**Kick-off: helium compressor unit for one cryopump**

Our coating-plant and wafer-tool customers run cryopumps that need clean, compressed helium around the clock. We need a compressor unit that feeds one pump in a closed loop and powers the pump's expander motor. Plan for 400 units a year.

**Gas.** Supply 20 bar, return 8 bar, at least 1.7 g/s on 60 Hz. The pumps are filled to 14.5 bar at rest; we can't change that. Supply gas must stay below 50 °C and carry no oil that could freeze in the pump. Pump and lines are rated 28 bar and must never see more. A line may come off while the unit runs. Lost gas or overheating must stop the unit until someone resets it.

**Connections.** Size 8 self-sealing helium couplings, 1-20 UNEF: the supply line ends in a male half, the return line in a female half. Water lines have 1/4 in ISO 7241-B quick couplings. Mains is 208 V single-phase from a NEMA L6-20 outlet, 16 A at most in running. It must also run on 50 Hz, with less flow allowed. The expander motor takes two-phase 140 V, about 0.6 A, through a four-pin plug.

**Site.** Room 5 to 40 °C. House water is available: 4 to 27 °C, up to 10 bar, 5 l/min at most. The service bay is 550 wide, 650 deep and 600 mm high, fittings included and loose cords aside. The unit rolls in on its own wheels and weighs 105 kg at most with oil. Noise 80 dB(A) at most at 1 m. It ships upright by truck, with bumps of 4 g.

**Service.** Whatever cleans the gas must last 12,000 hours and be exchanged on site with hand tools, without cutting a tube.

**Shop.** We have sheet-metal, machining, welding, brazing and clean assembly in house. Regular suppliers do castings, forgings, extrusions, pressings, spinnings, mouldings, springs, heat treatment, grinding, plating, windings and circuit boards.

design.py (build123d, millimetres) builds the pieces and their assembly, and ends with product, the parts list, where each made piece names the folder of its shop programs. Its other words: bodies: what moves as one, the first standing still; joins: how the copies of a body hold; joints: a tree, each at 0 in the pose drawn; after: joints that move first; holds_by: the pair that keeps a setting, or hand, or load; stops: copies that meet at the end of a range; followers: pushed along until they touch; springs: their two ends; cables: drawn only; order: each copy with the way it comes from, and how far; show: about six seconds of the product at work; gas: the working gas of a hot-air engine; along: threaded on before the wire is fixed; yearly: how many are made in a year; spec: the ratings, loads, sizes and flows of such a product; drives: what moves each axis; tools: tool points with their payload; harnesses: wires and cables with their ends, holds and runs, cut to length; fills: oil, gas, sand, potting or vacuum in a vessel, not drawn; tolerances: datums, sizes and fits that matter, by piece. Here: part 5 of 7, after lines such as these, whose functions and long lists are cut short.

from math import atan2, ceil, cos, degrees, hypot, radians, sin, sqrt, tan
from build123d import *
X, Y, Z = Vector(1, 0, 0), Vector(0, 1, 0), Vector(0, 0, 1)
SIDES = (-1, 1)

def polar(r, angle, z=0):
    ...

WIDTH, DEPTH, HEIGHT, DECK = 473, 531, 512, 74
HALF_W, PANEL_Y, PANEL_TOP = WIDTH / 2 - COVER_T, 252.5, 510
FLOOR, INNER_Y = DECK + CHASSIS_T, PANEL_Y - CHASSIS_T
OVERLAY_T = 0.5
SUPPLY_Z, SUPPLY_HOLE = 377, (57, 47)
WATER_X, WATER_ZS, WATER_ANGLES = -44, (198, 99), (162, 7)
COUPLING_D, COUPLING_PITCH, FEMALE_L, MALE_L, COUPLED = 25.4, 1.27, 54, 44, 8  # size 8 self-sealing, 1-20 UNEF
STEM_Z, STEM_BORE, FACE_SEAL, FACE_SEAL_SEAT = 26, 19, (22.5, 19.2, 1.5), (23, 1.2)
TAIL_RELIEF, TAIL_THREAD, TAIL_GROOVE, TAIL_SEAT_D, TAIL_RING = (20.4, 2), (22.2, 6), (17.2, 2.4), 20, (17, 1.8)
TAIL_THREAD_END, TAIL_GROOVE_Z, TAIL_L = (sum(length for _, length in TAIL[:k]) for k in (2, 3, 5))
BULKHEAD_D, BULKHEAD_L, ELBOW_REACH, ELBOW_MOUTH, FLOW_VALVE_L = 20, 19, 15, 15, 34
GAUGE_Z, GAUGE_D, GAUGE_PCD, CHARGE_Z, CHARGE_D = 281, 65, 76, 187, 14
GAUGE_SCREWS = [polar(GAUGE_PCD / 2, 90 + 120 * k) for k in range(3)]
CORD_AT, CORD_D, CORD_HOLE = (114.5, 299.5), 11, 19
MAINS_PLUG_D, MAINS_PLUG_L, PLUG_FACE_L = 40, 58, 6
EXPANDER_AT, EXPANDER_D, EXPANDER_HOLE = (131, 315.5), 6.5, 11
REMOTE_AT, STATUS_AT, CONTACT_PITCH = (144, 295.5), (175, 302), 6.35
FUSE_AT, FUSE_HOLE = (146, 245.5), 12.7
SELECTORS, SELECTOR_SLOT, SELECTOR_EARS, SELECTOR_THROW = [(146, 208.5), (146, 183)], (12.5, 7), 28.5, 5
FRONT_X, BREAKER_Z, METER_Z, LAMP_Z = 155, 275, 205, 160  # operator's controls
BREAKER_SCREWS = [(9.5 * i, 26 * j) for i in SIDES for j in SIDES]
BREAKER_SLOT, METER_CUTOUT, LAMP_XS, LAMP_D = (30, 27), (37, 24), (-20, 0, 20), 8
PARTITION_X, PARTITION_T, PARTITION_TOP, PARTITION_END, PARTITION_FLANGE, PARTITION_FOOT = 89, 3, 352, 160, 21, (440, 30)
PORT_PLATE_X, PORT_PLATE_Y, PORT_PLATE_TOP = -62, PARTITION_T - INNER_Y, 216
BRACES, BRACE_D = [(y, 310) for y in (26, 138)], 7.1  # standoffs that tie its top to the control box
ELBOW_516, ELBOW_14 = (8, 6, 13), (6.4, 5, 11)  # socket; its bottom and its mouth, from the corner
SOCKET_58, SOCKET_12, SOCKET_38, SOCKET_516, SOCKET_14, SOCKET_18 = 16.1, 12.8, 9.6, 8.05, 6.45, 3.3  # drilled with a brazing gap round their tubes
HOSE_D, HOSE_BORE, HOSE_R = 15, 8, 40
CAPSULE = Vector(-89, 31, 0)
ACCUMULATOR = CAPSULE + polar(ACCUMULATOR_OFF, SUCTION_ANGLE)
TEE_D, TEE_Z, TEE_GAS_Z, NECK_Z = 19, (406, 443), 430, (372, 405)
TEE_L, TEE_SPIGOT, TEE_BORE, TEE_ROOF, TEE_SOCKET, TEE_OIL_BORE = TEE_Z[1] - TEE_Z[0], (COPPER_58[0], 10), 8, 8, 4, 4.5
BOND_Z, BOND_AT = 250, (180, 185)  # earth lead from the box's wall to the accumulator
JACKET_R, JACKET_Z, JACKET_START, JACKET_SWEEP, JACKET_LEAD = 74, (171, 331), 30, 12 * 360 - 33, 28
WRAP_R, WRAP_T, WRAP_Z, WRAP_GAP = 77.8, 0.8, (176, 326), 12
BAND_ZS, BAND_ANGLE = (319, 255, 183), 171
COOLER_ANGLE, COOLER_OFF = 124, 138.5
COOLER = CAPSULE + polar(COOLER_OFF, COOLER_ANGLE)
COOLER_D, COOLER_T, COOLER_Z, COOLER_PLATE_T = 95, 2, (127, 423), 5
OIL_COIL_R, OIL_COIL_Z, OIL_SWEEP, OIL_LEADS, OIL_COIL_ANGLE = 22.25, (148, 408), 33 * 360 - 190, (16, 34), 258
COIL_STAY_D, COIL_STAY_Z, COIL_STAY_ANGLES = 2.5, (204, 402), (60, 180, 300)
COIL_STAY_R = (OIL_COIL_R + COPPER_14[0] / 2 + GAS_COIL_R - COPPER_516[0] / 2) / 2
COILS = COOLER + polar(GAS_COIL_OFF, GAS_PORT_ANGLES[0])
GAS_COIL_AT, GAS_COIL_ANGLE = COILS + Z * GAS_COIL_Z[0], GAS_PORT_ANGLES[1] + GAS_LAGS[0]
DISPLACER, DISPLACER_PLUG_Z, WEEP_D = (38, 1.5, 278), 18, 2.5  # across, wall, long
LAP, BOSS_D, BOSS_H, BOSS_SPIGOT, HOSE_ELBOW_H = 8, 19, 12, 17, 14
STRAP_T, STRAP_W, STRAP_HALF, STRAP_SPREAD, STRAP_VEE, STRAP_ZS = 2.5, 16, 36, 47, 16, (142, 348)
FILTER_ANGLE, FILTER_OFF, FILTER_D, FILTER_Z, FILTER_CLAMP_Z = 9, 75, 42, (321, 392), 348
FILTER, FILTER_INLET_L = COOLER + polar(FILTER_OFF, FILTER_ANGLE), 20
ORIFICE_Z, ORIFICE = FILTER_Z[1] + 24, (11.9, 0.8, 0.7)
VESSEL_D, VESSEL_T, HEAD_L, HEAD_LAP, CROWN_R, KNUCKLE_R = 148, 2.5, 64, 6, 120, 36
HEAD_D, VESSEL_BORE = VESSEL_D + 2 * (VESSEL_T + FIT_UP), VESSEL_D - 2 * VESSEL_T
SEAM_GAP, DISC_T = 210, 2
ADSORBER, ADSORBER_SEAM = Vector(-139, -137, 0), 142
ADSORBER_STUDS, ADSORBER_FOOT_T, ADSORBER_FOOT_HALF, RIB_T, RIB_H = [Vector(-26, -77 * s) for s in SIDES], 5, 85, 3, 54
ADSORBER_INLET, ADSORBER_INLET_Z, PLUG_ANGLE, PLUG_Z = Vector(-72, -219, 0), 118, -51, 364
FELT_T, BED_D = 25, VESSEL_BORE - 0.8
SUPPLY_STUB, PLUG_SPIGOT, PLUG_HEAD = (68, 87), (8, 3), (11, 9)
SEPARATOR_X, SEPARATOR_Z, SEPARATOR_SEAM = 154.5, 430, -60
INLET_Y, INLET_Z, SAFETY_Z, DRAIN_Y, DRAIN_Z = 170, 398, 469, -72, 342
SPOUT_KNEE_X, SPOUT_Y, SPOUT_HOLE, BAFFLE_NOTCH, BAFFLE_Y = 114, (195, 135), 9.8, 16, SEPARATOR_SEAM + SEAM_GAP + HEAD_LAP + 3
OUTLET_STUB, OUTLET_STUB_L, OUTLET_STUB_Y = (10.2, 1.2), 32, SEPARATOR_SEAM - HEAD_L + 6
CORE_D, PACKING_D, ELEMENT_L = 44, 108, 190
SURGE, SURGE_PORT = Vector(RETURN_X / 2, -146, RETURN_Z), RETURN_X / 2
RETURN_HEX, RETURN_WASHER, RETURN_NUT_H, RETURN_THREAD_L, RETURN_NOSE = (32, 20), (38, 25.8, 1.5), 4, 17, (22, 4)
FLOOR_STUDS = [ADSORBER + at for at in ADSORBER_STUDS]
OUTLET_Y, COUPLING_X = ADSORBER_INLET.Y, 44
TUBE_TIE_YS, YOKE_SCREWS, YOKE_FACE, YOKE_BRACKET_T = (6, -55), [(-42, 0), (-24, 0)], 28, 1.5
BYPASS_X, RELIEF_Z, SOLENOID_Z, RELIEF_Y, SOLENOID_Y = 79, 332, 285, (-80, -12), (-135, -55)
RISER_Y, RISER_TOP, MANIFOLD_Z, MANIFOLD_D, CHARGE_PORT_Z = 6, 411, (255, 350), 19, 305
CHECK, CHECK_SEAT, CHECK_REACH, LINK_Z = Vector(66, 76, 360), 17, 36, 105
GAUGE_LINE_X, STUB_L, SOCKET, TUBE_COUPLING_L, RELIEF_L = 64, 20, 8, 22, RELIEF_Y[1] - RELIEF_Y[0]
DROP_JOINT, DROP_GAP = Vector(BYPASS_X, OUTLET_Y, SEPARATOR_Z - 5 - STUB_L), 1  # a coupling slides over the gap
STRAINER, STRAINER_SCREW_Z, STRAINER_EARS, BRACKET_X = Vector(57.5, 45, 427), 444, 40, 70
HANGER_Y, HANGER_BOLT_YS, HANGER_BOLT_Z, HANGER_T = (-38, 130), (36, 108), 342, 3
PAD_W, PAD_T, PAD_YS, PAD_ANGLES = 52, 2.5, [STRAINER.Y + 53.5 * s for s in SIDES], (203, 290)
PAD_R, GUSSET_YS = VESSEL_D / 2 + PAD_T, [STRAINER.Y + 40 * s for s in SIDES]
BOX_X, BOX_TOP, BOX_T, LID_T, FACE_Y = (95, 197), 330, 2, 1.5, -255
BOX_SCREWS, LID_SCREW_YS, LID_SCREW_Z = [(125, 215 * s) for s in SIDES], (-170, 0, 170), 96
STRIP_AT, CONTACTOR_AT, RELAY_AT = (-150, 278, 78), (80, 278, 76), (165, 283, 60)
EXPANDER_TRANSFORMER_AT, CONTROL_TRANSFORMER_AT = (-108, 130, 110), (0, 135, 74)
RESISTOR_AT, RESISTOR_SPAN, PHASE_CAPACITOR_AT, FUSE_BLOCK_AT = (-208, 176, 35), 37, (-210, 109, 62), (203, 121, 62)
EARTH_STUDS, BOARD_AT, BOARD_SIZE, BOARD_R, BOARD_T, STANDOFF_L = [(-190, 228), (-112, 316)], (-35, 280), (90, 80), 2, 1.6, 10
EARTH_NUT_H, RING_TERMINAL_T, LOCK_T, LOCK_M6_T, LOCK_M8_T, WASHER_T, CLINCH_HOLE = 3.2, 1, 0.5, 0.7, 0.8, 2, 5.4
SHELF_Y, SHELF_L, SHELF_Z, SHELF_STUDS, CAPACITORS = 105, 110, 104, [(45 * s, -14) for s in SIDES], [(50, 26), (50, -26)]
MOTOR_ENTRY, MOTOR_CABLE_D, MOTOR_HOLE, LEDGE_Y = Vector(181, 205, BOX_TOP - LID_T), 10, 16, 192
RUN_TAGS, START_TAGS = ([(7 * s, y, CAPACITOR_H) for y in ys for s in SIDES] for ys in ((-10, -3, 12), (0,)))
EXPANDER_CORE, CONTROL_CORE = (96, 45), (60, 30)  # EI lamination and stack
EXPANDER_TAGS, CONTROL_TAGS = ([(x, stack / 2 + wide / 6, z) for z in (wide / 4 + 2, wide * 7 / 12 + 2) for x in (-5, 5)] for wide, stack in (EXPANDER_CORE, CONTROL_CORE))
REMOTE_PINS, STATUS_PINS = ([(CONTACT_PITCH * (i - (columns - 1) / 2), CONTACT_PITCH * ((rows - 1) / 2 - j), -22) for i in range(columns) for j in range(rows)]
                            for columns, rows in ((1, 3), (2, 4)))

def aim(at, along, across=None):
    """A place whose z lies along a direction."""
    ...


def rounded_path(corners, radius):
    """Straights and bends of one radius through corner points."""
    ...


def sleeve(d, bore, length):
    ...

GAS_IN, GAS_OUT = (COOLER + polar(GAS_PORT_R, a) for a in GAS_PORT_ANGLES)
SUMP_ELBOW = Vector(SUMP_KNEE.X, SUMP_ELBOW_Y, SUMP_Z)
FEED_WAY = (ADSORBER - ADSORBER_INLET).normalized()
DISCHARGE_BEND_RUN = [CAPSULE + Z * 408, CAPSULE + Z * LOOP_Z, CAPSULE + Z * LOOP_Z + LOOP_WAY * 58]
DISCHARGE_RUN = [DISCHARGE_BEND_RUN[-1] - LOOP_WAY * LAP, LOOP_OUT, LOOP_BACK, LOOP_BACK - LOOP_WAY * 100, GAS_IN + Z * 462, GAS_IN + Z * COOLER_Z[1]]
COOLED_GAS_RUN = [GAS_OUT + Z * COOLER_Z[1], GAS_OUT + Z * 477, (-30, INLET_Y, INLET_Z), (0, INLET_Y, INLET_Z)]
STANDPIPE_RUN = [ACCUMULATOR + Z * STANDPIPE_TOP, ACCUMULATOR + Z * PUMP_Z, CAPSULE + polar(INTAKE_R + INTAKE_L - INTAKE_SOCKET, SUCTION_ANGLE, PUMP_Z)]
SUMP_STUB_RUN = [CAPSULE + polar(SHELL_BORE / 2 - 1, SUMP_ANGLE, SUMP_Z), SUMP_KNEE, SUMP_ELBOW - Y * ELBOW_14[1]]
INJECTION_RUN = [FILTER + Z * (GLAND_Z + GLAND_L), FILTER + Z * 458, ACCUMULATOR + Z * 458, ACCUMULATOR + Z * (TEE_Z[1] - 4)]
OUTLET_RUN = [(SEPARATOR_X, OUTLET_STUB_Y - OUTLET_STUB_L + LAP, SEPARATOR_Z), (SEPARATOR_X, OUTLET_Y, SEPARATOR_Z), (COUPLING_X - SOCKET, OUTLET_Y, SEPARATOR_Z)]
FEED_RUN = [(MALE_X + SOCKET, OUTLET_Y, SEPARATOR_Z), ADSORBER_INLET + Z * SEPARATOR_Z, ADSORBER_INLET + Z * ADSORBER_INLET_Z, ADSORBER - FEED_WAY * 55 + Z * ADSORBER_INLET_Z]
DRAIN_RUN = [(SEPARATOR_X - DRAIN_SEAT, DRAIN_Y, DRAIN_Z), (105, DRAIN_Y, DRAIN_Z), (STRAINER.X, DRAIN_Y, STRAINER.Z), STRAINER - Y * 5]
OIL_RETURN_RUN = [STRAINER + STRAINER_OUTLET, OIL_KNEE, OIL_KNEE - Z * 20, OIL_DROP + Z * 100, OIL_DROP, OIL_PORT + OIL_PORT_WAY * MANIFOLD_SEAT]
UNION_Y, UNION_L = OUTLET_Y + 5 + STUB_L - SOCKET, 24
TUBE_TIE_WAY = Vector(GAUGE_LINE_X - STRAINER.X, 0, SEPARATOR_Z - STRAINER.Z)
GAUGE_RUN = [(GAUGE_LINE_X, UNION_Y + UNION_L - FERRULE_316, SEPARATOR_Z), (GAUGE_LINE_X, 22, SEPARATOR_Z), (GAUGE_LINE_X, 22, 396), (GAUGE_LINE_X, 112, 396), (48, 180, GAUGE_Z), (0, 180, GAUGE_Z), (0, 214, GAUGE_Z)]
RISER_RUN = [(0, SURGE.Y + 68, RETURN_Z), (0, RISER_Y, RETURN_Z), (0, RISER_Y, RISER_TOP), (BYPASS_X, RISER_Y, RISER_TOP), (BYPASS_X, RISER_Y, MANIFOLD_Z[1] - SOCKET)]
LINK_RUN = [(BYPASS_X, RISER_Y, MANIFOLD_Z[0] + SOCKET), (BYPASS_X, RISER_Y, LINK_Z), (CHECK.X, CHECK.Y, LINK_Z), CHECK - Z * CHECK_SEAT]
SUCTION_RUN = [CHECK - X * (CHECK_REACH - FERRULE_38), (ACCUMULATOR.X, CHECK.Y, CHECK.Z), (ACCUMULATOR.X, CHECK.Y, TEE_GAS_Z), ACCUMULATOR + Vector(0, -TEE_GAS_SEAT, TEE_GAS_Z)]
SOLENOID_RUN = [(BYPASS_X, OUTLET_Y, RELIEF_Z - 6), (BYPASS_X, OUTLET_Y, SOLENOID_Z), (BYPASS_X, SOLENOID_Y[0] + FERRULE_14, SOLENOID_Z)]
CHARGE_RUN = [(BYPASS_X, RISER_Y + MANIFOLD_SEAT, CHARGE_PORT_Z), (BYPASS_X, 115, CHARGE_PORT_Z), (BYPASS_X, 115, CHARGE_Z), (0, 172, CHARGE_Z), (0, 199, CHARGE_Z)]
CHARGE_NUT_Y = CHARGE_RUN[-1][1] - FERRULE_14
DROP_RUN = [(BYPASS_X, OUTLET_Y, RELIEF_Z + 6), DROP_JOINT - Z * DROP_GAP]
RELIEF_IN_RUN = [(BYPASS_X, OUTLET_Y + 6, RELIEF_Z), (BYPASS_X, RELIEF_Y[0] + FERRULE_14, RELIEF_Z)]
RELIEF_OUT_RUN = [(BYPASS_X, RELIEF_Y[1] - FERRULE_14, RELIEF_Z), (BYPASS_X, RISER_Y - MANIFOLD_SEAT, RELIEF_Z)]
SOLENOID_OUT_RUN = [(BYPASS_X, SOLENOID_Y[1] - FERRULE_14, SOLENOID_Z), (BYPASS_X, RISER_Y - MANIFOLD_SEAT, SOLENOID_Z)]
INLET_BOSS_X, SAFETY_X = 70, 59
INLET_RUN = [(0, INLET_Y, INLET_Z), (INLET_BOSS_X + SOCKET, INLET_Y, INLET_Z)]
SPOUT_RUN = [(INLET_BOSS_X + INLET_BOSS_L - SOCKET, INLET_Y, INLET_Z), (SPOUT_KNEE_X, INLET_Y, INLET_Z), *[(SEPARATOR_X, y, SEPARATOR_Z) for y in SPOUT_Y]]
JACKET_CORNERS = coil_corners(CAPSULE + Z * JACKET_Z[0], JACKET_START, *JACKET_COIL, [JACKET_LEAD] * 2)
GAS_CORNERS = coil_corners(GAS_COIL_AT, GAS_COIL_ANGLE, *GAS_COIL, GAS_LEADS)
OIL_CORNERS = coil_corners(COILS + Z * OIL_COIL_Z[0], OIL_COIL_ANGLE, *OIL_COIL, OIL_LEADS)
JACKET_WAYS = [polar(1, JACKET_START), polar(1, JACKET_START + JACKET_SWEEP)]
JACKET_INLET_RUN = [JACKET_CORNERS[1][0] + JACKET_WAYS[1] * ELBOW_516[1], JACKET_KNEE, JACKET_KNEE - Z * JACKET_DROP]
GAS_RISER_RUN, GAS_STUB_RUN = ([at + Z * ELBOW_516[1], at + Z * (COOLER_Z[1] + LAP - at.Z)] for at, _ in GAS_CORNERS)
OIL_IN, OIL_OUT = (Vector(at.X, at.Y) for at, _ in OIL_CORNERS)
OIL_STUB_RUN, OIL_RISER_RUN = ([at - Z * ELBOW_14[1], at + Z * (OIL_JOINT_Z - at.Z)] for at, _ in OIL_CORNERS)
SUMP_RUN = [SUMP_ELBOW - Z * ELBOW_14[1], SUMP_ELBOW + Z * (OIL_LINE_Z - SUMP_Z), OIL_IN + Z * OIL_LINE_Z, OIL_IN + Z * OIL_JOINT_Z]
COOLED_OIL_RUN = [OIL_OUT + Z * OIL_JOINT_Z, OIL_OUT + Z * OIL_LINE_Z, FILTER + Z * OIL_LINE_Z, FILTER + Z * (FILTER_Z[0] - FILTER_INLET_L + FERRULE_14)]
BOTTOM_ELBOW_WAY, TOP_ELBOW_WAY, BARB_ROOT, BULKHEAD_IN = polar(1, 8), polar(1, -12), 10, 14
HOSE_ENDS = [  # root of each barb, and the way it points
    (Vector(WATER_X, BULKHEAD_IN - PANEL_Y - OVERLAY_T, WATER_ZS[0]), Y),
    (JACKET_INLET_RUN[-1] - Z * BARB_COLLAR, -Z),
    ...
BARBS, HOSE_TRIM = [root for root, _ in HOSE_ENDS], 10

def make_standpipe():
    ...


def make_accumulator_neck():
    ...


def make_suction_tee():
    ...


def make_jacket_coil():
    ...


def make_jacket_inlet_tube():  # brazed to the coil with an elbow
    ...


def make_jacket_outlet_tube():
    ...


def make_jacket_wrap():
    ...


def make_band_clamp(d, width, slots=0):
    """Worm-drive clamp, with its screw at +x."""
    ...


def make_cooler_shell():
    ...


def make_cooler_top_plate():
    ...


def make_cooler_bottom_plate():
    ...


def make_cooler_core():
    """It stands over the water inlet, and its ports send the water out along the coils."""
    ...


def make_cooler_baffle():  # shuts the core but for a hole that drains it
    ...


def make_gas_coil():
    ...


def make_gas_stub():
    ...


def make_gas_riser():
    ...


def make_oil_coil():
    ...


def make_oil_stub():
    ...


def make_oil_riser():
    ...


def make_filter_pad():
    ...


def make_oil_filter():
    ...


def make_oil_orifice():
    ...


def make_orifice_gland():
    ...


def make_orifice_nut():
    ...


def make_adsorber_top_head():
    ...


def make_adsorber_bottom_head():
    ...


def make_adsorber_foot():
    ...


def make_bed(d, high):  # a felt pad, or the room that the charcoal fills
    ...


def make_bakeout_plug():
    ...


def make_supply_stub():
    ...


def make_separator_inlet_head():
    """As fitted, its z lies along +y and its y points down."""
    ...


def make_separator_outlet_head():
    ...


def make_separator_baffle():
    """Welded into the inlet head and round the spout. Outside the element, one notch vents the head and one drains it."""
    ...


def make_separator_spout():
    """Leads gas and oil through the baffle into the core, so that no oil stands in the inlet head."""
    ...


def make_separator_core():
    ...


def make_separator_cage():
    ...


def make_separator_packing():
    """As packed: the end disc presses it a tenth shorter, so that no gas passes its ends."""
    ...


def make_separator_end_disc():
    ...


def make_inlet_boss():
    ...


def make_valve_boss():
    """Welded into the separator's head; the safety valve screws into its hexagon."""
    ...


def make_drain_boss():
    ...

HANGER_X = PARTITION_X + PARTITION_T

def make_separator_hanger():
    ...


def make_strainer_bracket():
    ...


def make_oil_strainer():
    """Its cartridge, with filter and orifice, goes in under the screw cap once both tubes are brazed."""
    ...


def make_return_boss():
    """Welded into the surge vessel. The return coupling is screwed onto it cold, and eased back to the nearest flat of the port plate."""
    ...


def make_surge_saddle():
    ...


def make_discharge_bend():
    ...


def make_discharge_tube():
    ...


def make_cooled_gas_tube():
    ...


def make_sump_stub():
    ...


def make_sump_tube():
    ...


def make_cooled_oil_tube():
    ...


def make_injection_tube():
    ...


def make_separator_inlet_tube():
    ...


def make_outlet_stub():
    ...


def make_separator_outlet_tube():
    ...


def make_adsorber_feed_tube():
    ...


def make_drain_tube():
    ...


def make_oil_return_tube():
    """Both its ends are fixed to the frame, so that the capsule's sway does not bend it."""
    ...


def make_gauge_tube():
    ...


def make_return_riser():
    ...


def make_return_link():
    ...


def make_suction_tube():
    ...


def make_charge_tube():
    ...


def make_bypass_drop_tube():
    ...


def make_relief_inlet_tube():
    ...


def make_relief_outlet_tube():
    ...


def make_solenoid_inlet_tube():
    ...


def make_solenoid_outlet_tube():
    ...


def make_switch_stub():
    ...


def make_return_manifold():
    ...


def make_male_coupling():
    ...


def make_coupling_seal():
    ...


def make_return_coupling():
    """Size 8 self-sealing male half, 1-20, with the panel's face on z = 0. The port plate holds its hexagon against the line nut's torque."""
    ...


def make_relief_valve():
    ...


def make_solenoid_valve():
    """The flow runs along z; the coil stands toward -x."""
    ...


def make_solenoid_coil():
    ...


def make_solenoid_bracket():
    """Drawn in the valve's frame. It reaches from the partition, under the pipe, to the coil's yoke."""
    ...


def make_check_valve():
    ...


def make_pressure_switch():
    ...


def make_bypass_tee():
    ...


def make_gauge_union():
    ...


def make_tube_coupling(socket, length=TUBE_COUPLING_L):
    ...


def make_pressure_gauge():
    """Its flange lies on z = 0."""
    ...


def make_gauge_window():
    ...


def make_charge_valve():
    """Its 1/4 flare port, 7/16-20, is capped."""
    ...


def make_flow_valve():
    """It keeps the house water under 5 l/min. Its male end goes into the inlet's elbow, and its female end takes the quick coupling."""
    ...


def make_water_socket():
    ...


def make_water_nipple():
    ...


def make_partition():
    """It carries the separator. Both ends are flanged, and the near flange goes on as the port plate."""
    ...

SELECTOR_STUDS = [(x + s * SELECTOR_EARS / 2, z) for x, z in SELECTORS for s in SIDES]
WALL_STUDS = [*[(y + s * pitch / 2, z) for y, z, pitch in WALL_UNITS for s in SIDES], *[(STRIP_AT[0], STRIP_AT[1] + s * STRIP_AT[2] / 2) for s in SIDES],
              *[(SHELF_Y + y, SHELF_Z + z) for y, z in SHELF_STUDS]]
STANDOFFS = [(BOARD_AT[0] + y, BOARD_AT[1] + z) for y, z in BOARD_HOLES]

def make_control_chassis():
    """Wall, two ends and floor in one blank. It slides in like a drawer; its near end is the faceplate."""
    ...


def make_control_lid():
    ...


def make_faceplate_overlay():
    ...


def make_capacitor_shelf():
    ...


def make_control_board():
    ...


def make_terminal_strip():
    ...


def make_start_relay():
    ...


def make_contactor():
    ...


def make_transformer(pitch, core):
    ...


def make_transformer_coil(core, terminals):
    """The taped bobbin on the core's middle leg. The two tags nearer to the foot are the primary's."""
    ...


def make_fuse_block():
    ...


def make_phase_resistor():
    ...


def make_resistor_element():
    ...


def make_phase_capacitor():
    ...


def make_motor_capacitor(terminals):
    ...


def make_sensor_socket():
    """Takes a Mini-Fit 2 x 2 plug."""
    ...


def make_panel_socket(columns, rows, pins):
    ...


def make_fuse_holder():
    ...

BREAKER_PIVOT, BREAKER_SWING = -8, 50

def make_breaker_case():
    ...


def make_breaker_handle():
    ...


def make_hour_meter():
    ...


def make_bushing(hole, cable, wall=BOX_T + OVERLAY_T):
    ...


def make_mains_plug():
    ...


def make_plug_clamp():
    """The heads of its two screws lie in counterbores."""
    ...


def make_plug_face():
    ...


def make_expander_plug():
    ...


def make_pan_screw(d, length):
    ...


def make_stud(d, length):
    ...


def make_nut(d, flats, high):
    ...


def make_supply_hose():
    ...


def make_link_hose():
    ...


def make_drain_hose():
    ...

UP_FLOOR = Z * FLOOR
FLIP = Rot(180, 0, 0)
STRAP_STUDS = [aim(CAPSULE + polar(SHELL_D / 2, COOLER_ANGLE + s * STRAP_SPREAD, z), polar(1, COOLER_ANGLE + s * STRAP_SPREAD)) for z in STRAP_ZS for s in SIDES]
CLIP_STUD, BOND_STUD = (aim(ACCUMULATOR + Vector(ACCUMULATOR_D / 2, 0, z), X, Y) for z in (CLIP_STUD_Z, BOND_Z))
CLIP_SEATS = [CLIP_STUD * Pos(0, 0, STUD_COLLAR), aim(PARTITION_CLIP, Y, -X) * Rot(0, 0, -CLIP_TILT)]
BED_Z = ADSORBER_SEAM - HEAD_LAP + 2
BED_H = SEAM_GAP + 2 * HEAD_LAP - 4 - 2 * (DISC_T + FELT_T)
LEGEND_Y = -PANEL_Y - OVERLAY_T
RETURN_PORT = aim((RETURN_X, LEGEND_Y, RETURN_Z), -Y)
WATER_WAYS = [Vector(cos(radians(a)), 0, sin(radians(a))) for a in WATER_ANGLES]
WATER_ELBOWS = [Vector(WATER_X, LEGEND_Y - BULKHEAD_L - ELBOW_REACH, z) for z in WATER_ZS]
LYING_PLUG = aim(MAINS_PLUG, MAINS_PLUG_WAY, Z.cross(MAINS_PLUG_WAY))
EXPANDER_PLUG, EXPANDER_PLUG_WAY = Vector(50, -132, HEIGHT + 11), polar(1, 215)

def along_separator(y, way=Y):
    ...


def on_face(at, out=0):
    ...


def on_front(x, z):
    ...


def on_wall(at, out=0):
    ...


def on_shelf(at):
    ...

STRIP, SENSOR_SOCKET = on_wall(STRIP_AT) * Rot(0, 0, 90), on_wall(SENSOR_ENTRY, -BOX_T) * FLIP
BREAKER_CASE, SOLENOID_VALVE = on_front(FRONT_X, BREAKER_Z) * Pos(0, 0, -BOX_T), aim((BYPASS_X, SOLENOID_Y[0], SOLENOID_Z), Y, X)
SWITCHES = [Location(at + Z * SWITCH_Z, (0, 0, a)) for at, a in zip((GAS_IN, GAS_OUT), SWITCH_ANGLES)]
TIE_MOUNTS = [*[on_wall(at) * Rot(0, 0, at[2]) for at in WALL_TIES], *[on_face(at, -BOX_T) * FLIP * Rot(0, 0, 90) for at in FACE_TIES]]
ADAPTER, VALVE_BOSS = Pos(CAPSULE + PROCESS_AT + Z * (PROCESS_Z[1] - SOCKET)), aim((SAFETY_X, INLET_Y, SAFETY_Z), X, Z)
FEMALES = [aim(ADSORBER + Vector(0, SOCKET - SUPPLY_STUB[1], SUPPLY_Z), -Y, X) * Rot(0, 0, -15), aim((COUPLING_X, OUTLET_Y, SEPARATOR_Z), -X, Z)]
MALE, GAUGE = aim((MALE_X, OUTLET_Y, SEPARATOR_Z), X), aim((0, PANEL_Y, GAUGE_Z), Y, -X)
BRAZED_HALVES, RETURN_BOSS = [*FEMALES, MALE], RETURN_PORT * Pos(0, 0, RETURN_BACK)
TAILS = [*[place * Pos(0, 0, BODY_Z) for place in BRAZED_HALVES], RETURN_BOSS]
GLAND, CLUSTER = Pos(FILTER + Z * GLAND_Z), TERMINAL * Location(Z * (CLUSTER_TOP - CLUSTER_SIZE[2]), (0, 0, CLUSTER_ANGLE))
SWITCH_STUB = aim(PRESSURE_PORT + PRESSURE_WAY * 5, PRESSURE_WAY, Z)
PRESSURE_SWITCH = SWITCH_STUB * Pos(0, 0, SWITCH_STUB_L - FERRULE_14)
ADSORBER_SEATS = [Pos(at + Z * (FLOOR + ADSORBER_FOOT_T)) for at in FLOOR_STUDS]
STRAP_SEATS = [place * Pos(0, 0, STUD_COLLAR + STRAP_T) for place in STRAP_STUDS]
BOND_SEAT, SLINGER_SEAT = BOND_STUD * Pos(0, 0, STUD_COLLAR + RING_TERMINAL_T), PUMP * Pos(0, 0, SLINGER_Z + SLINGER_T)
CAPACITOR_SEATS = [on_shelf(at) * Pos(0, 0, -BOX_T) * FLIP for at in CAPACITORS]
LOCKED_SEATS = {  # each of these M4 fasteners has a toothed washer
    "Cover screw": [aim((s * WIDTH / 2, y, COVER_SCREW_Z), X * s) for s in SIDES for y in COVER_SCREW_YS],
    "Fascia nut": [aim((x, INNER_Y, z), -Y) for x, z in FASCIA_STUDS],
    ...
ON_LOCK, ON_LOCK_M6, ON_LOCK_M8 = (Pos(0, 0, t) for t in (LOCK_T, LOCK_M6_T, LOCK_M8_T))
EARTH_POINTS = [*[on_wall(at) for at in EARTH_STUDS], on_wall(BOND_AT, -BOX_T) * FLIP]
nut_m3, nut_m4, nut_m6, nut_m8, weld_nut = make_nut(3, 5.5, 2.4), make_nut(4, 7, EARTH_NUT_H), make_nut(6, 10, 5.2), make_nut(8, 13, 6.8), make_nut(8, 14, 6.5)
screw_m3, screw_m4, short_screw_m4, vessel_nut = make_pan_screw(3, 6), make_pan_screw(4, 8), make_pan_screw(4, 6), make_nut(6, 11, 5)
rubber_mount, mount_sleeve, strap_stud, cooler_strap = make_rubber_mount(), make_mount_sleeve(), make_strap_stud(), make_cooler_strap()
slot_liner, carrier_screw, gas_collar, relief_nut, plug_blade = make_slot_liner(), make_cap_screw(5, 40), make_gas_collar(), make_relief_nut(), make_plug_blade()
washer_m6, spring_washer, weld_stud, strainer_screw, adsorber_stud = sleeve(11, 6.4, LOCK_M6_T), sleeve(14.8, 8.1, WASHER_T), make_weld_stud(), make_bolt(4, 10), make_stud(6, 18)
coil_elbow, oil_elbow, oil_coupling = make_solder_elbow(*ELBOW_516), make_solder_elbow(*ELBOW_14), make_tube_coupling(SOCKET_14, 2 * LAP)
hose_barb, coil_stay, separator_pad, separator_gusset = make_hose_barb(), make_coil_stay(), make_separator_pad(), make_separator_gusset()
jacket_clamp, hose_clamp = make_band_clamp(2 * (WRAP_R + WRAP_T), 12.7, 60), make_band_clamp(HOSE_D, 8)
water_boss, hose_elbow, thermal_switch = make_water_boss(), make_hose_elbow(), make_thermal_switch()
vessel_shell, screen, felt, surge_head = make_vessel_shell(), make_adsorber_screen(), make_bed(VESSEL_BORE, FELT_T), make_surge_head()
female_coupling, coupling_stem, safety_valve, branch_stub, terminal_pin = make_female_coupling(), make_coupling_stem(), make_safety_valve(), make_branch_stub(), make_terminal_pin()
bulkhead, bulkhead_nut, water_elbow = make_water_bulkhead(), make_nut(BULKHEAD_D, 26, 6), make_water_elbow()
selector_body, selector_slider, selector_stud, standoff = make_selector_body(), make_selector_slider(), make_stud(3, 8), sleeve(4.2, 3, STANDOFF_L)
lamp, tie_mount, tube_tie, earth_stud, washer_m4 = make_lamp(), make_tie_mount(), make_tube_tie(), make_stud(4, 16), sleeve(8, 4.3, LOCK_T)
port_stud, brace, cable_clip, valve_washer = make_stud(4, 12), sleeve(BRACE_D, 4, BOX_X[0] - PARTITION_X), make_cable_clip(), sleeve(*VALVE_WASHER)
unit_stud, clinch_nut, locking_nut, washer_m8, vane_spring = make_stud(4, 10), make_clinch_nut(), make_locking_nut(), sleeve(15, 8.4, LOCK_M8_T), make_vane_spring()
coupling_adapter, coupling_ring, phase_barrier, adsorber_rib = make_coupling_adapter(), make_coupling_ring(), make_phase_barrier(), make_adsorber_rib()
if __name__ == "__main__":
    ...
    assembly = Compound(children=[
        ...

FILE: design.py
        Pos(STANDPIPE_RUN[0]) * make_standpipe(),  # Standpipe-1
        Pos(ACCUMULATOR + Z * NECK_Z[0]) * make_accumulator_neck(),  # Accumulator neck-1
        Pos(ACCUMULATOR + Z * (TEE_Z[0] + TEE_SPIGOT[1] - TUBE_COUPLING_L)) * make_tube_coupling(SOCKET_58),  # Neck coupling-1
        Pos(ACCUMULATOR + Z * TEE_Z[0]) * make_suction_tee(),  # Suction tee-1

        Location(CAPSULE + Z * JACKET_Z[0], (0, 0, JACKET_START)) * make_jacket_coil(),  # Jacket coil-1
        *[aim(at, way, back) * coil_elbow for (at, back), way in zip(JACKET_CORNERS, JACKET_WAYS)],  # Coil elbow
        Pos(JACKET_INLET_RUN[0]) * make_jacket_inlet_tube(),  # Jacket inlet tube-1
        aim(JACKET_CORNERS[0][0] + JACKET_WAYS[0] * ELBOW_516[1], JACKET_WAYS[0]) * make_jacket_outlet_tube(),  # Jacket outlet tube-1
        *[aim(*end) * hose_barb for end in HOSE_ENDS[1:3]],  # Hose barb
        Pos(CAPSULE + Z * WRAP_Z[0]) * make_jacket_wrap(),  # Jacket wrap-1

        *[Location(CAPSULE + Z * z, (0, 0, BAND_ANGLE)) * jacket_clamp for z in BAND_ZS],  # Jacket clamp
        Pos(COOLER + Z * (COOLER_Z[0] + 1)) * make_cooler_shell(),  # Cooler shell-1
        Pos(COOLER + Z * (COOLER_Z[1] - COOLER_PLATE_T)) * make_cooler_top_plate(),  # Cooler top plate-1
        Pos(COOLER + Z * COOLER_Z[0]) * make_cooler_bottom_plate(),  # Cooler bottom plate-1
        Pos(COILS + Z * (COOLER_Z[0] + COOLER_PLATE_T)) * make_cooler_core(),  # Cooler core-1
        Pos(COILS + Z * (COOLER_Z[0] + COOLER_PLATE_T + DISPLACER_PLUG_Z)) * make_cooler_baffle(),  # Cooler baffle-1
        Pos(COOLER + Z * COOLER_Z[0]) * FLIP * water_boss,  # Water boss-1
        Pos(COOLER + Z * COOLER_Z[1]) * water_boss,  # Water boss-2
        aim(COOLER + Z * (COOLER_Z[0] - BOSS_H), -Z, BOTTOM_ELBOW_WAY) * hose_elbow,  # Hose elbow-1
        aim(COOLER + Z * (COOLER_Z[1] + BOSS_H), Z, TOP_ELBOW_WAY) * hose_elbow,  # Hose elbow-2
        Location(GAS_COIL_AT, (0, 0, GAS_COIL_ANGLE)) * make_gas_coil(),  # Gas coil-1
        *[aim(at, Z, back) * coil_elbow for at, back in GAS_CORNERS],  # Coil elbow
        Pos(GAS_STUB_RUN[0]) * make_gas_stub(),  # Gas stub-1
        Pos(GAS_RISER_RUN[0]) * make_gas_riser(),  # Gas riser-1
        *[Pos(at + Z * COOLER_Z[1]) * gas_collar for at in (GAS_IN, GAS_OUT)],  # Gas collar
        Location(COILS + Z * OIL_COIL_Z[0], (0, 0, OIL_COIL_ANGLE)) * make_oil_coil(),  # Oil coil-1
        *[aim(at, -Z, back) * oil_elbow for at, back in OIL_CORNERS],  # Oil elbow
        Pos(OIL_STUB_RUN[0]) * make_oil_stub(),  # Oil stub-1
        Pos(OIL_RISER_RUN[0]) * make_oil_riser(),  # Oil riser-1
        *[Pos(at + Z * COOLER_Z[0]) * FLIP * oil_coupling for at in (OIL_IN, OIL_OUT)],  # Oil coupling
        *[Pos(COILS + polar(COIL_STAY_R, a, COIL_STAY_Z[0])) * coil_stay for a in COIL_STAY_ANGLES],  # Coil stay
        *[Location(CAPSULE + Z * z, (0, 0, COOLER_ANGLE)) * cooler_strap for z in STRAP_ZS],  # Cooler strap
        *[place * strap_stud for place in (*STRAP_STUDS, CLIP_STUD, BOND_STUD)],  # Strap stud
        *[seat * washer_m6 for seat in STRAP_SEATS],  # Strap washer
        BOND_SEAT * washer_m6,  # Bond washer-1
        *[seat * ON_LOCK_M6 * nut_m6 for seat in (*STRAP_SEATS, BOND_SEAT)],  # Strap nut
        *[seat * cable_clip for seat in CLIP_SEATS],  # Cable clip
        *[seat * Pos(0, 0, STRAP_T) * locking_nut for seat in CLIP_SEATS],  # Clip nut
        Location(COOLER + Z * FILTER_CLAMP_Z, (0, 0, FILTER_ANGLE)) * make_filter_pad(),  # Filter pad-1
        Location(FILTER + Z * FILTER_CLAMP_Z, (0, 0, 45)) * make_band_clamp(FILTER_D, 8, 28),  # Filter clamp-1
        Pos(FILTER + Z * FILTER_Z[0]) * make_oil_filter(),  # Oil filter-1
        Pos(FILTER + Z * ORIFICE_Z) * make_oil_orifice(),  # Oil orifice-1
        GLAND * make_orifice_gland(),  # Orifice gland-1
        GLAND * make_orifice_nut(),  # Orifice nut-1
        Pos(SUMP_STUB_RUN[0]) * make_sump_stub(),  # Sump stub-1
        aim(SUMP_ELBOW, -Z, -Y) * oil_elbow,  # Sump elbow-1
        Pos(SUMP_RUN[0]) * make_sump_tube(),  # Sump tube-1
        Pos(COOLED_OIL_RUN[0]) * make_cooled_oil_tube(),  # Cooled oil tube-1
        Pos(INJECTION_RUN[0]) * make_injection_tube(),  # Injection tube-1
        Pos(DISCHARGE_BEND_RUN[0]) * make_discharge_bend(),  # Discharge bend-1
        Pos(DISCHARGE_RUN[0]) * make_discharge_tube(),  # Discharge tube-1
        Pos(COOLED_GAS_RUN[0]) * make_cooled_gas_tube(),  # Cooled gas tube-1
        aim((-TUBE_COUPLING_L / 2, INLET_Y, INLET_Z), X) * make_tube_coupling(SOCKET_38),  # Tube coupling-1
        SWITCHES[0] * thermal_switch,  # Thermal switch-1
        SWITCHES[1] * thermal_switch,  # Cooled gas switch-1

        Pos(ADSORBER + Z * (ADSORBER_SEAM - HEAD_LAP)) * vessel_shell,  # Vessel shell-1
        Pos(ADSORBER + Z * (ADSORBER_SEAM + SEAM_GAP)) * make_adsorber_top_head(),  # Adsorber top head-1
        aim(ADSORBER + Z * ADSORBER_SEAM, -Z, FEED_WAY) * make_adsorber_bottom_head(),  # Adsorber bottom head-1
        Pos(ADSORBER + UP_FLOOR) * make_adsorber_foot(),  # Adsorber foot-1
        *[aim(ADSORBER + Vector(-s * RIB_T / 2, 0, FLOOR + ADSORBER_FOOT_T), X * s, Y * s) * adsorber_rib for s in SIDES],  # Adsorber rib
        *[Pos(ADSORBER + Z * z) * screen for z in (BED_Z, BED_Z + DISC_T + 2 * FELT_T + BED_H)],  # Adsorber screen
        *[Pos(ADSORBER + Z * (z + DISC_T)) * felt for z in (BED_Z, BED_Z + FELT_T + BED_H)],  # Felt pad
        Pos(ADSORBER + Z * (BED_Z + DISC_T + FELT_T)) * make_bed(BED_D, BED_H),  # Charcoal bed-1
        aim(ADSORBER + polar(HEAD_D / 2, PLUG_ANGLE, PLUG_Z), polar(1, PLUG_ANGLE)) * make_bakeout_plug(),  # Bakeout plug-1
        aim(ADSORBER + Vector(0, -SUPPLY_STUB[0], SUPPLY_Z), -Y) * make_supply_stub(),  # Supply stub-1
        *[place * coupling_adapter for place in BRAZED_HALVES],  # Coupling adapter
        *[place * Pos(0, 0, TAIL_GROOVE_Z + TAIL_GROOVE[1] / 2) * coupling_ring for place in TAILS],  # Coupling ring
        *[place * female_coupling for place in FEMALES],  # Female coupling
        *[place * coupling_stem for place in FEMALES],  # Coupling stem
        Pos(FEED_RUN[0]) * make_adsorber_feed_tube(),  # Adsorber feed tube-1
        MALE * make_male_coupling(),  # Male coupling-1
        MALE * Pos(0, 0, MALE_L - FACE_SEAL_SEAT[1]) * make_coupling_seal(),  # Coupling seal-1
        *[Pos(at + Z * DECK) * adsorber_stud for at in FLOOR_STUDS],  # Adsorber stud
        *[seat * ON_LOCK_M6 * nut_m6 for seat in ADSORBER_SEATS],  # Adsorber nut

        along_separator(SEPARATOR_SEAM - HEAD_LAP) * vessel_shell,  # Vessel shell-2
        along_separator(SEPARATOR_SEAM + SEAM_GAP) * make_separator_inlet_head(),  # Separator inlet head-1
        along_separator(SEPARATOR_SEAM, -Y) * make_separator_outlet_head(),  # Separator outlet head-1
        along_separator(BAFFLE_Y) * make_separator_baffle(),  # Separator baffle-1
        along_separator(BAFFLE_Y, -Y) * make_separator_core(),  # Separator core-1
        along_separator(BAFFLE_Y, -Y) * make_separator_packing(),  # Separator packing-1
        along_separator(BAFFLE_Y, -Y) * make_separator_cage(),  # Separator cage-1
        along_separator(BAFFLE_Y - ELEMENT_L, -Y) * make_separator_end_disc(),  # Separator end disc-1
        aim((INLET_BOSS_X, INLET_Y, INLET_Z), X) * make_inlet_boss(),  # Inlet boss-1
        Pos(INLET_RUN[0]) * make_separator_inlet_tube(),  # Separator inlet tube-1
        Pos(SPOUT_RUN[0]) * make_separator_spout(),  # Separator spout-1
        VALVE_BOSS * make_valve_boss(),  # Valve boss-1
        aim((SEPARATOR_X, DRAIN_Y, SEPARATOR_Z - HEAD_D / 2), -Z, X) * make_drain_boss(),  # Drain boss-1
        Pos(DRAIN_RUN[0]) * make_drain_tube(),  # Drain tube-1
        Pos(BRACKET_X, STRAINER.Y, SEPARATOR_Z) * make_strainer_bracket(),  # Strainer bracket-1
        Pos(STRAINER) * make_oil_strainer(),  # Oil strainer-1
        *[seat * ON_LOCK * strainer_screw for seat in LOCKED_SEATS["Strainer screw"]],  # Strainer screw
        *[seat * Pos(0, 0, -2 - DISC_T) * FLIP * nut_m4 for seat in LOCKED_SEATS["Strainer screw"]],  # Strainer nut
        Pos(OIL_RETURN_RUN[0]) * make_oil_return_tube(),  # Oil return tube-1
        aim((HANGER_X, 0, HANGER_BOLT_Z), X, Y) * make_separator_hanger(),  # Separator hanger-1
        *[along_separator(y + PAD_W / 2, -Y) * Rot(0, 0, PAD_ANGLES[0]) * separator_pad for y in PAD_YS],  # Separator pad
        *[along_separator(y + HANGER_T / 2, -Y) * separator_gusset for y in GUSSET_YS],  # Separator gusset
        *[aim((HANGER_X + HANGER_T, y, HANGER_BOLT_Z), X) * vessel_nut for y in HANGER_BOLT_YS],  # Hanger nut
        aim((SEPARATOR_X, OUTLET_STUB_Y, SEPARATOR_Z), -Y) * make_outlet_stub(),  # Outlet stub-1
        Pos(OUTLET_RUN[0]) * make_separator_outlet_tube(),  # Separator outlet tube-1
        aim((GAUGE_LINE_X, OUTLET_Y + 5, SEPARATOR_Z), Y) * branch_stub,  # Branch stub-1
        Pos(DROP_JOINT) * branch_stub,  # Branch stub-2
        aim((GAUGE_LINE_X, UNION_Y, SEPARATOR_Z), Y) * make_gauge_union(),  # Gauge union-1
        Pos(GAUGE_RUN[0]) * make_gauge_tube(),  # Gauge tube-1
        *[aim((STRAINER.X, y, STRAINER.Z), Y, TUBE_TIE_WAY) * tube_tie for y in TUBE_TIE_YS],  # Tube tie
        GAUGE * make_pressure_gauge(),  # Pressure gauge-1
        GAUGE * make_gauge_window(),  # Gauge window-1
        *[GAUGE * Pos(at + Z * 2) * screw_m3 for at in GAUGE_SCREWS],  # Gauge screw

        aim(SURGE, X, Y) * surge_head,  # Surge head-1
        aim(SURGE, -X, -Y) * surge_head,  # Surge head-2
        Pos(SURGE.X, SURGE.Y, FLOOR) * make_surge_saddle(),  # Surge saddle-1
        RETURN_BOSS * make_return_boss(),  # Return boss-1
        RETURN_PORT * make_return_coupling(),  # Return coupling-1
        RETURN_PORT * sleeve(*RETURN_WASHER),  # Return washer-1
        RETURN_PORT * Pos(0, 0, RETURN_WASHER[2]) * make_nut(COUPLING_D, RETURN_HEX[0], RETURN_NUT_H),  # Return nut-1
        Pos(RISER_RUN[0]) * make_return_riser(),  # Return riser-1
        Pos(BYPASS_X, RISER_Y, MANIFOLD_Z[0]) * make_return_manifold(),  # Return manifold-1
        Pos(LINK_RUN[0]) * make_return_link(),  # Return link-1
        SWITCH_STUB * make_switch_stub(),  # Switch stub-1
        PRESSURE_SWITCH * make_pressure_switch(),  # Pressure switch-1
        Pos(CHECK) * make_check_valve(),  # Check valve-1
        Pos(SUCTION_RUN[0]) * make_suction_tube(),  # Suction tube-1
        Pos(DROP_RUN[0]) * make_bypass_drop_tube(),  # Bypass drop tube-1
        Pos(DROP_JOINT - Z * (DROP_GAP + TUBE_COUPLING_L) / 2) * make_tube_coupling(SOCKET_14),  # Bypass coupling-1
        Pos(BYPASS_X, OUTLET_Y, RELIEF_Z) * make_bypass_tee(),  # Bypass tee-1
        Pos(RELIEF_IN_RUN[0]) * make_relief_inlet_tube(),  # Relief inlet tube-1
        aim((BYPASS_X, RELIEF_Y[0], RELIEF_Z), Y, Z) * make_relief_valve(),  # Relief valve-1
        *[aim((BYPASS_X, y, RELIEF_Z), Y * -s, Z) * relief_nut for y, s in zip(RELIEF_Y, SIDES)],  # Relief nut
        Pos(RELIEF_OUT_RUN[0]) * make_relief_outlet_tube(),  # Relief outlet tube-1
        Pos(SOLENOID_RUN[0]) * make_solenoid_inlet_tube(),  # Solenoid inlet tube-1
        SOLENOID_VALVE * make_solenoid_valve(),  # Solenoid valve-1
        SOLENOID_VALVE * make_solenoid_coil(),  # Solenoid coil-1
        SOLENOID_VALVE * make_solenoid_bracket(),  # Solenoid bracket-1
        *[seat * ON_LOCK * short_screw_m4 for seat in LOCKED_SEATS["Solenoid screw"]],  # Solenoid screw
        Pos(SOLENOID_OUT_RUN[0]) * make_solenoid_outlet_tube(),  # Solenoid outlet tube-1
        Pos(CHARGE_RUN[0]) * make_charge_tube(),  # Charge tube-1
        aim((0, PANEL_Y, CHARGE_Z), Y) * make_charge_valve(),  # Charge valve-1
        aim((0, INNER_Y, CHARGE_Z), -Y) * make_nut(CHARGE_D, 19, 5),  # Charge valve nut-1
        aim((0, CHARGE_NUT_Y, CHARGE_Z), Y) * relief_nut,  # Charge tube nut-1

        *[aim((WATER_X, LEGEND_Y, z), -Y, Z) * bulkhead for z in WATER_ZS],  # Water bulkhead
        *[aim((WATER_X, PORT_PLATE_Y, z), Y, Z) * bulkhead_nut for z in WATER_ZS],  # Bulkhead nut
        *[aim(at, -Y, way) * water_elbow for at, way in zip(WATER_ELBOWS, WATER_WAYS)],  # Water elbow
        aim(WATER_ELBOWS[0] + WATER_WAYS[0] * ELBOW_MOUTH, WATER_WAYS[0]) * make_flow_valve(),  # Flow valve-1
        aim(WATER_ELBOWS[0] + WATER_WAYS[0] * (ELBOW_MOUTH + FLOW_VALVE_L), WATER_WAYS[0]) * make_water_socket(),  # Water socket-1
        aim(WATER_ELBOWS[1] + WATER_WAYS[1] * ELBOW_MOUTH, WATER_WAYS[1]) * make_water_nipple(),  # Water nipple-1
        Pos(HOSE_ENDS[0][0]) * make_supply_hose(),  # Supply hose-1
        Pos(HOSE_ENDS[2][0]) * make_link_hose(),  # Link hose-1
        Pos(HOSE_ENDS[4][0]) * make_drain_hose(),  # Drain hose-1
        *[aim(at + way * 8, way, -Y if way.Z else Z) * hose_clamp for at, way in HOSE_ENDS],  # Hose clamp

        Pos(PARTITION_X, 0, FLOOR) * make_partition(),  # Partition-1
        *[seat * ON_LOCK * screw_m4 for seat in LOCKED_SEATS["Partition screw"]],  # Partition screw
        *[seat * ON_LOCK * nut_m4 for seat in LOCKED_SEATS["Port nut"]],  # Port nut
        *[aim((PARTITION_X, y, z), X) * brace for y, z in BRACES],  # Brace standoff
        *[seat * ON_LOCK * screw_m4 for seat in LOCKED_SEATS["Brace screw"]],  # Brace screw
        CLIP_SEATS[1] * Pos(0, 0, -PARTITION_T) * make_stud(6, 15),  # Clip stud-1
        Pos(0, 0, 0) * make_control_chassis(),  # Control chassis-1
        Pos(0, 0, 0) * make_control_lid(),  # Control lid-1
        *[seat * ON_LOCK * short_screw_m4 for seat in LOCKED_SEATS["Lid screw"]],  # Lid screw
        *[Pos(x, y, DECK - LOCK_T) * FLIP * screw_m4 for x, y in BOX_SCREWS],  # Box screw
        Pos(0, FACE_Y, 0) * make_faceplate_overlay(),  # Faceplate overlay-1
        on_face(REMOTE_AT, OVERLAY_T) * make_panel_socket(1, 3, REMOTE_PINS),  # Remote socket-1
        on_face(STATUS_AT, OVERLAY_T) * make_panel_socket(2, 4, STATUS_PINS),  # Status socket-1
        on_face(FUSE_AT, OVERLAY_T) * make_fuse_holder(),  # Fuse holder-1
        on_face(FUSE_AT, -BOX_T) * FLIP * make_nut(12, 16, 3),  # Fuse holder nut-1
        *[on_face(at, -BOX_T) * selector_body for at in SELECTORS],  # Selector body
        *[on_face(at, -BOX_T) * Pos(SELECTOR_THROW / 2, 0, 0) * selector_slider for at in SELECTORS],  # Selector slider
        *[on_face(at) * FLIP * selector_stud for at in SELECTOR_STUDS],  # Selector stud
        *[on_face(at, -BOX_T - 1) * FLIP * Rot(0, 0, 30) * nut_m3 for at in SELECTOR_STUDS],  # Selector nut
        on_face(CORD_AT, OVERLAY_T) * make_bushing(CORD_HOLE, CORD_D),  # Cord bushing-1
        on_face(EXPANDER_AT, OVERLAY_T) * make_bushing(EXPANDER_HOLE, EXPANDER_D),  # Expander bushing-1
        Pos(MOTOR_ENTRY) * make_bushing(MOTOR_HOLE, MOTOR_CABLE_D, BOX_T),  # Motor bushing-1
        SENSOR_SOCKET * make_sensor_socket(),  # Sensor socket-1
        BREAKER_CASE * make_breaker_case(),  # Breaker case-1
        BREAKER_CASE * Pos(0, 0, BREAKER_PIVOT) * Rot(BREAKER_SWING / 2, 0, 0) * make_breaker_handle(),  # Breaker handle-1
        *[on_front(FRONT_X + x, BREAKER_Z + z) * screw_m3 for x, z in BREAKER_SCREWS],  # Breaker screw
        on_front(FRONT_X, METER_Z) * make_hour_meter(),  # Hour meter-1
        *[on_front(FRONT_X + x, LAMP_Z) * lamp for x in LAMP_XS],  # Lamp
        STRIP * make_terminal_strip(),  # Terminal strip-1
        on_wall(RELAY_AT) * make_start_relay(),  # Start relay-1
        on_wall(CONTACTOR_AT) * make_contactor(),  # Contactor-1
        on_wall(EXPANDER_TRANSFORMER_AT) * make_transformer(EXPANDER_TRANSFORMER_AT[2], EXPANDER_CORE),  # Expander transformer-1

        on_wall(EXPANDER_TRANSFORMER_AT) * make_transformer_coil(EXPANDER_CORE, EXPANDER_TAGS),  # Expander coil-1
        on_wall(CONTROL_TRANSFORMER_AT) * make_transformer(CONTROL_TRANSFORMER_AT[2], CONTROL_CORE),  # Control transformer-1
        on_wall(CONTROL_TRANSFORMER_AT) * make_transformer_coil(CONTROL_CORE, CONTROL_TAGS),  # Control coil-1
        on_wall(RESISTOR_AT) * make_phase_resistor(),  # Phase resistor-1
        on_wall(RESISTOR_AT) * make_resistor_element(),  # Resistor element-1
        on_shelf((0, 0)) * make_capacitor_shelf(),  # Capacitor shelf-1
        *[on_wall(at, -BOX_T) * unit_stud for at in WALL_STUDS],  # Unit stud
        *[seat * ON_LOCK * nut_m4 for seat in LOCKED_SEATS["Unit nut"]],  # Unit nut
        on_shelf(CAPACITORS[0]) * make_motor_capacitor(RUN_TAGS),  # Run capacitor-1
        on_shelf(CAPACITORS[1]) * make_motor_capacitor(START_TAGS),  # Start capacitor-1
        on_wall(PHASE_CAPACITOR_AT) * make_phase_capacitor(),  # Phase capacitor-1
        on_wall(FUSE_BLOCK_AT) * make_fuse_block(),  # Fuse block-1
        *[seat * washer_m8 for seat in CAPACITOR_SEATS],  # Capacitor washer
        *[seat * ON_LOCK_M8 * nut_m8 for seat in CAPACITOR_SEATS],  # Capacitor nut
        *[place * tie_mount for place in TIE_MOUNTS],  # Tie mount
        *[place * Pos(0, 0, -BOX_T) * earth_stud for place in EARTH_POINTS[:2]],  # Earth stud
        on_wall(BOND_AT) * make_pan_screw(4, 16),  # Bond screw-1
        *[place * Pos(0, 0, z) * nut_m4 for z in (0, EARTH_NUT_H + RING_TERMINAL_T + LOCK_T) for place in EARTH_POINTS],  # Earth nut
        *[place * Pos(0, 0, EARTH_NUT_H + RING_TERMINAL_T) * washer_m4 for place in EARTH_POINTS],  # Earth washer
        *[Pos(x, y, DECK - LOCK_T) * washer_m4 for x, y in BOX_SCREWS],  # Earth washer
        *[on_wall(at, -BOX_T) * standoff for at in STANDOFFS],  # Board standoff
        on_wall(BOARD_AT, STANDOFF_L - BOX_T) * make_control_board(),  # Control board-1
        *[on_wall(at, STANDOFF_L - BOX_T + BOARD_T) * screw_m3 for at in STANDOFFS],  # Board screw
        LYING_PLUG * make_mains_plug(),  # Mains plug-1
        LYING_PLUG * make_plug_clamp(),  # Plug clamp-1
        LYING_PLUG * Pos(0, 0, MAINS_PLUG_L) * make_plug_face(),  # Plug face-1
        *[LYING_PLUG * Location(Z * (MAINS_PLUG_L + PLUG_FACE_L), (0, 0, 120 * k)) * plug_blade for k in range(3)],  # Plug blade
        aim(EXPANDER_PLUG, EXPANDER_PLUG_WAY) * make_expander_plug(),  # Expander plug-1
    ])


def made(material, finish, *names, **more):
    return {name: {"folder": name.lower().replace(" ", "_"), "material": material, "finish": finish, **more} for name in names}


def bought(name, material, finish, grams, *threads, **more):
    return {"bought": name, "material": material, "finish": finish, "grams": grams, **({"threads": list(threads)} if threads else {}), **more}


def cut_hose(run):
    """A hose is bought as long as its run over both barbs, with some to trim."""
    length = 10 * ceil((sum(edge.length for edge in rounded_path(run, HOSE_R)) + HOSE_TRIM) / 10)
    return bought(f"{HOSE}, {length / 1000:g} m", "rubber NBR", "black rubber", round(0.165 * length), flexible=True)


def thread(male, d, pitch, start, end, axis=Z):
    return {"male": male, "d": d, "pitch": pitch, "from": axis * start, "to": axis * end}


def tail_thread(male, shoulder):
    return thread(male, TAIL_THREAD[0], COUPLING_PITCH, shoulder + TAIL_RELIEF[1] * male, shoulder + TAIL_THREAD_END)


def tapped_hole(d, pitch, mouth, depth):
    return {"male": False, "d": d, "pitch": pitch, "from": mouth, "to": mouth + depth}


def copies(name, last, first=1):
    return [f"{name}-{k}" for k in range(first, last + 1)]


def one(name):
    return name if name[-1].isdigit() or name[0] == "@" else name + "-1"


def joined(how, first, *others):
    return [[one(first), one(other), how] for other in others]


def put(names, way=None, travel=60, **more):
    step = {"put": [one(n) for n in ([names] if isinstance(names, str) else names)], **more}
    return step if way is None else {**step, "from": way, "travel": travel}


def locked(name, last, first=1, **way):
    """The steps that put these fasteners on their toothed washers."""
    before = [key for key, seats in LOCKED_SEATS.items() for _ in seats].index(name)
    return [put(copies("Lock washer", before + last, before + first), **way), put(copies(name, last, first), **way)]


def group(name, *members):
    return {"group": name, "steps": list(members)}


def elbowed(name, corners, first=1):
    return [put(f"{name}-{k}", -back) for k, (_, back) in enumerate(corners, first)]


def hank(centre, radius, start, sweep, heights, stray):
    count = abs(sweep) // 30
    return [Vector(centre) + polar(radius, start + sweep * k / count, heights[0] + (heights[1] - heights[0]) * k / count)
            - X * stray * (1 - cos(radians(start + sweep * k / count))) / 2 * cos(radians(0.4 * sweep * k / count)) for k in range(count + 1)]
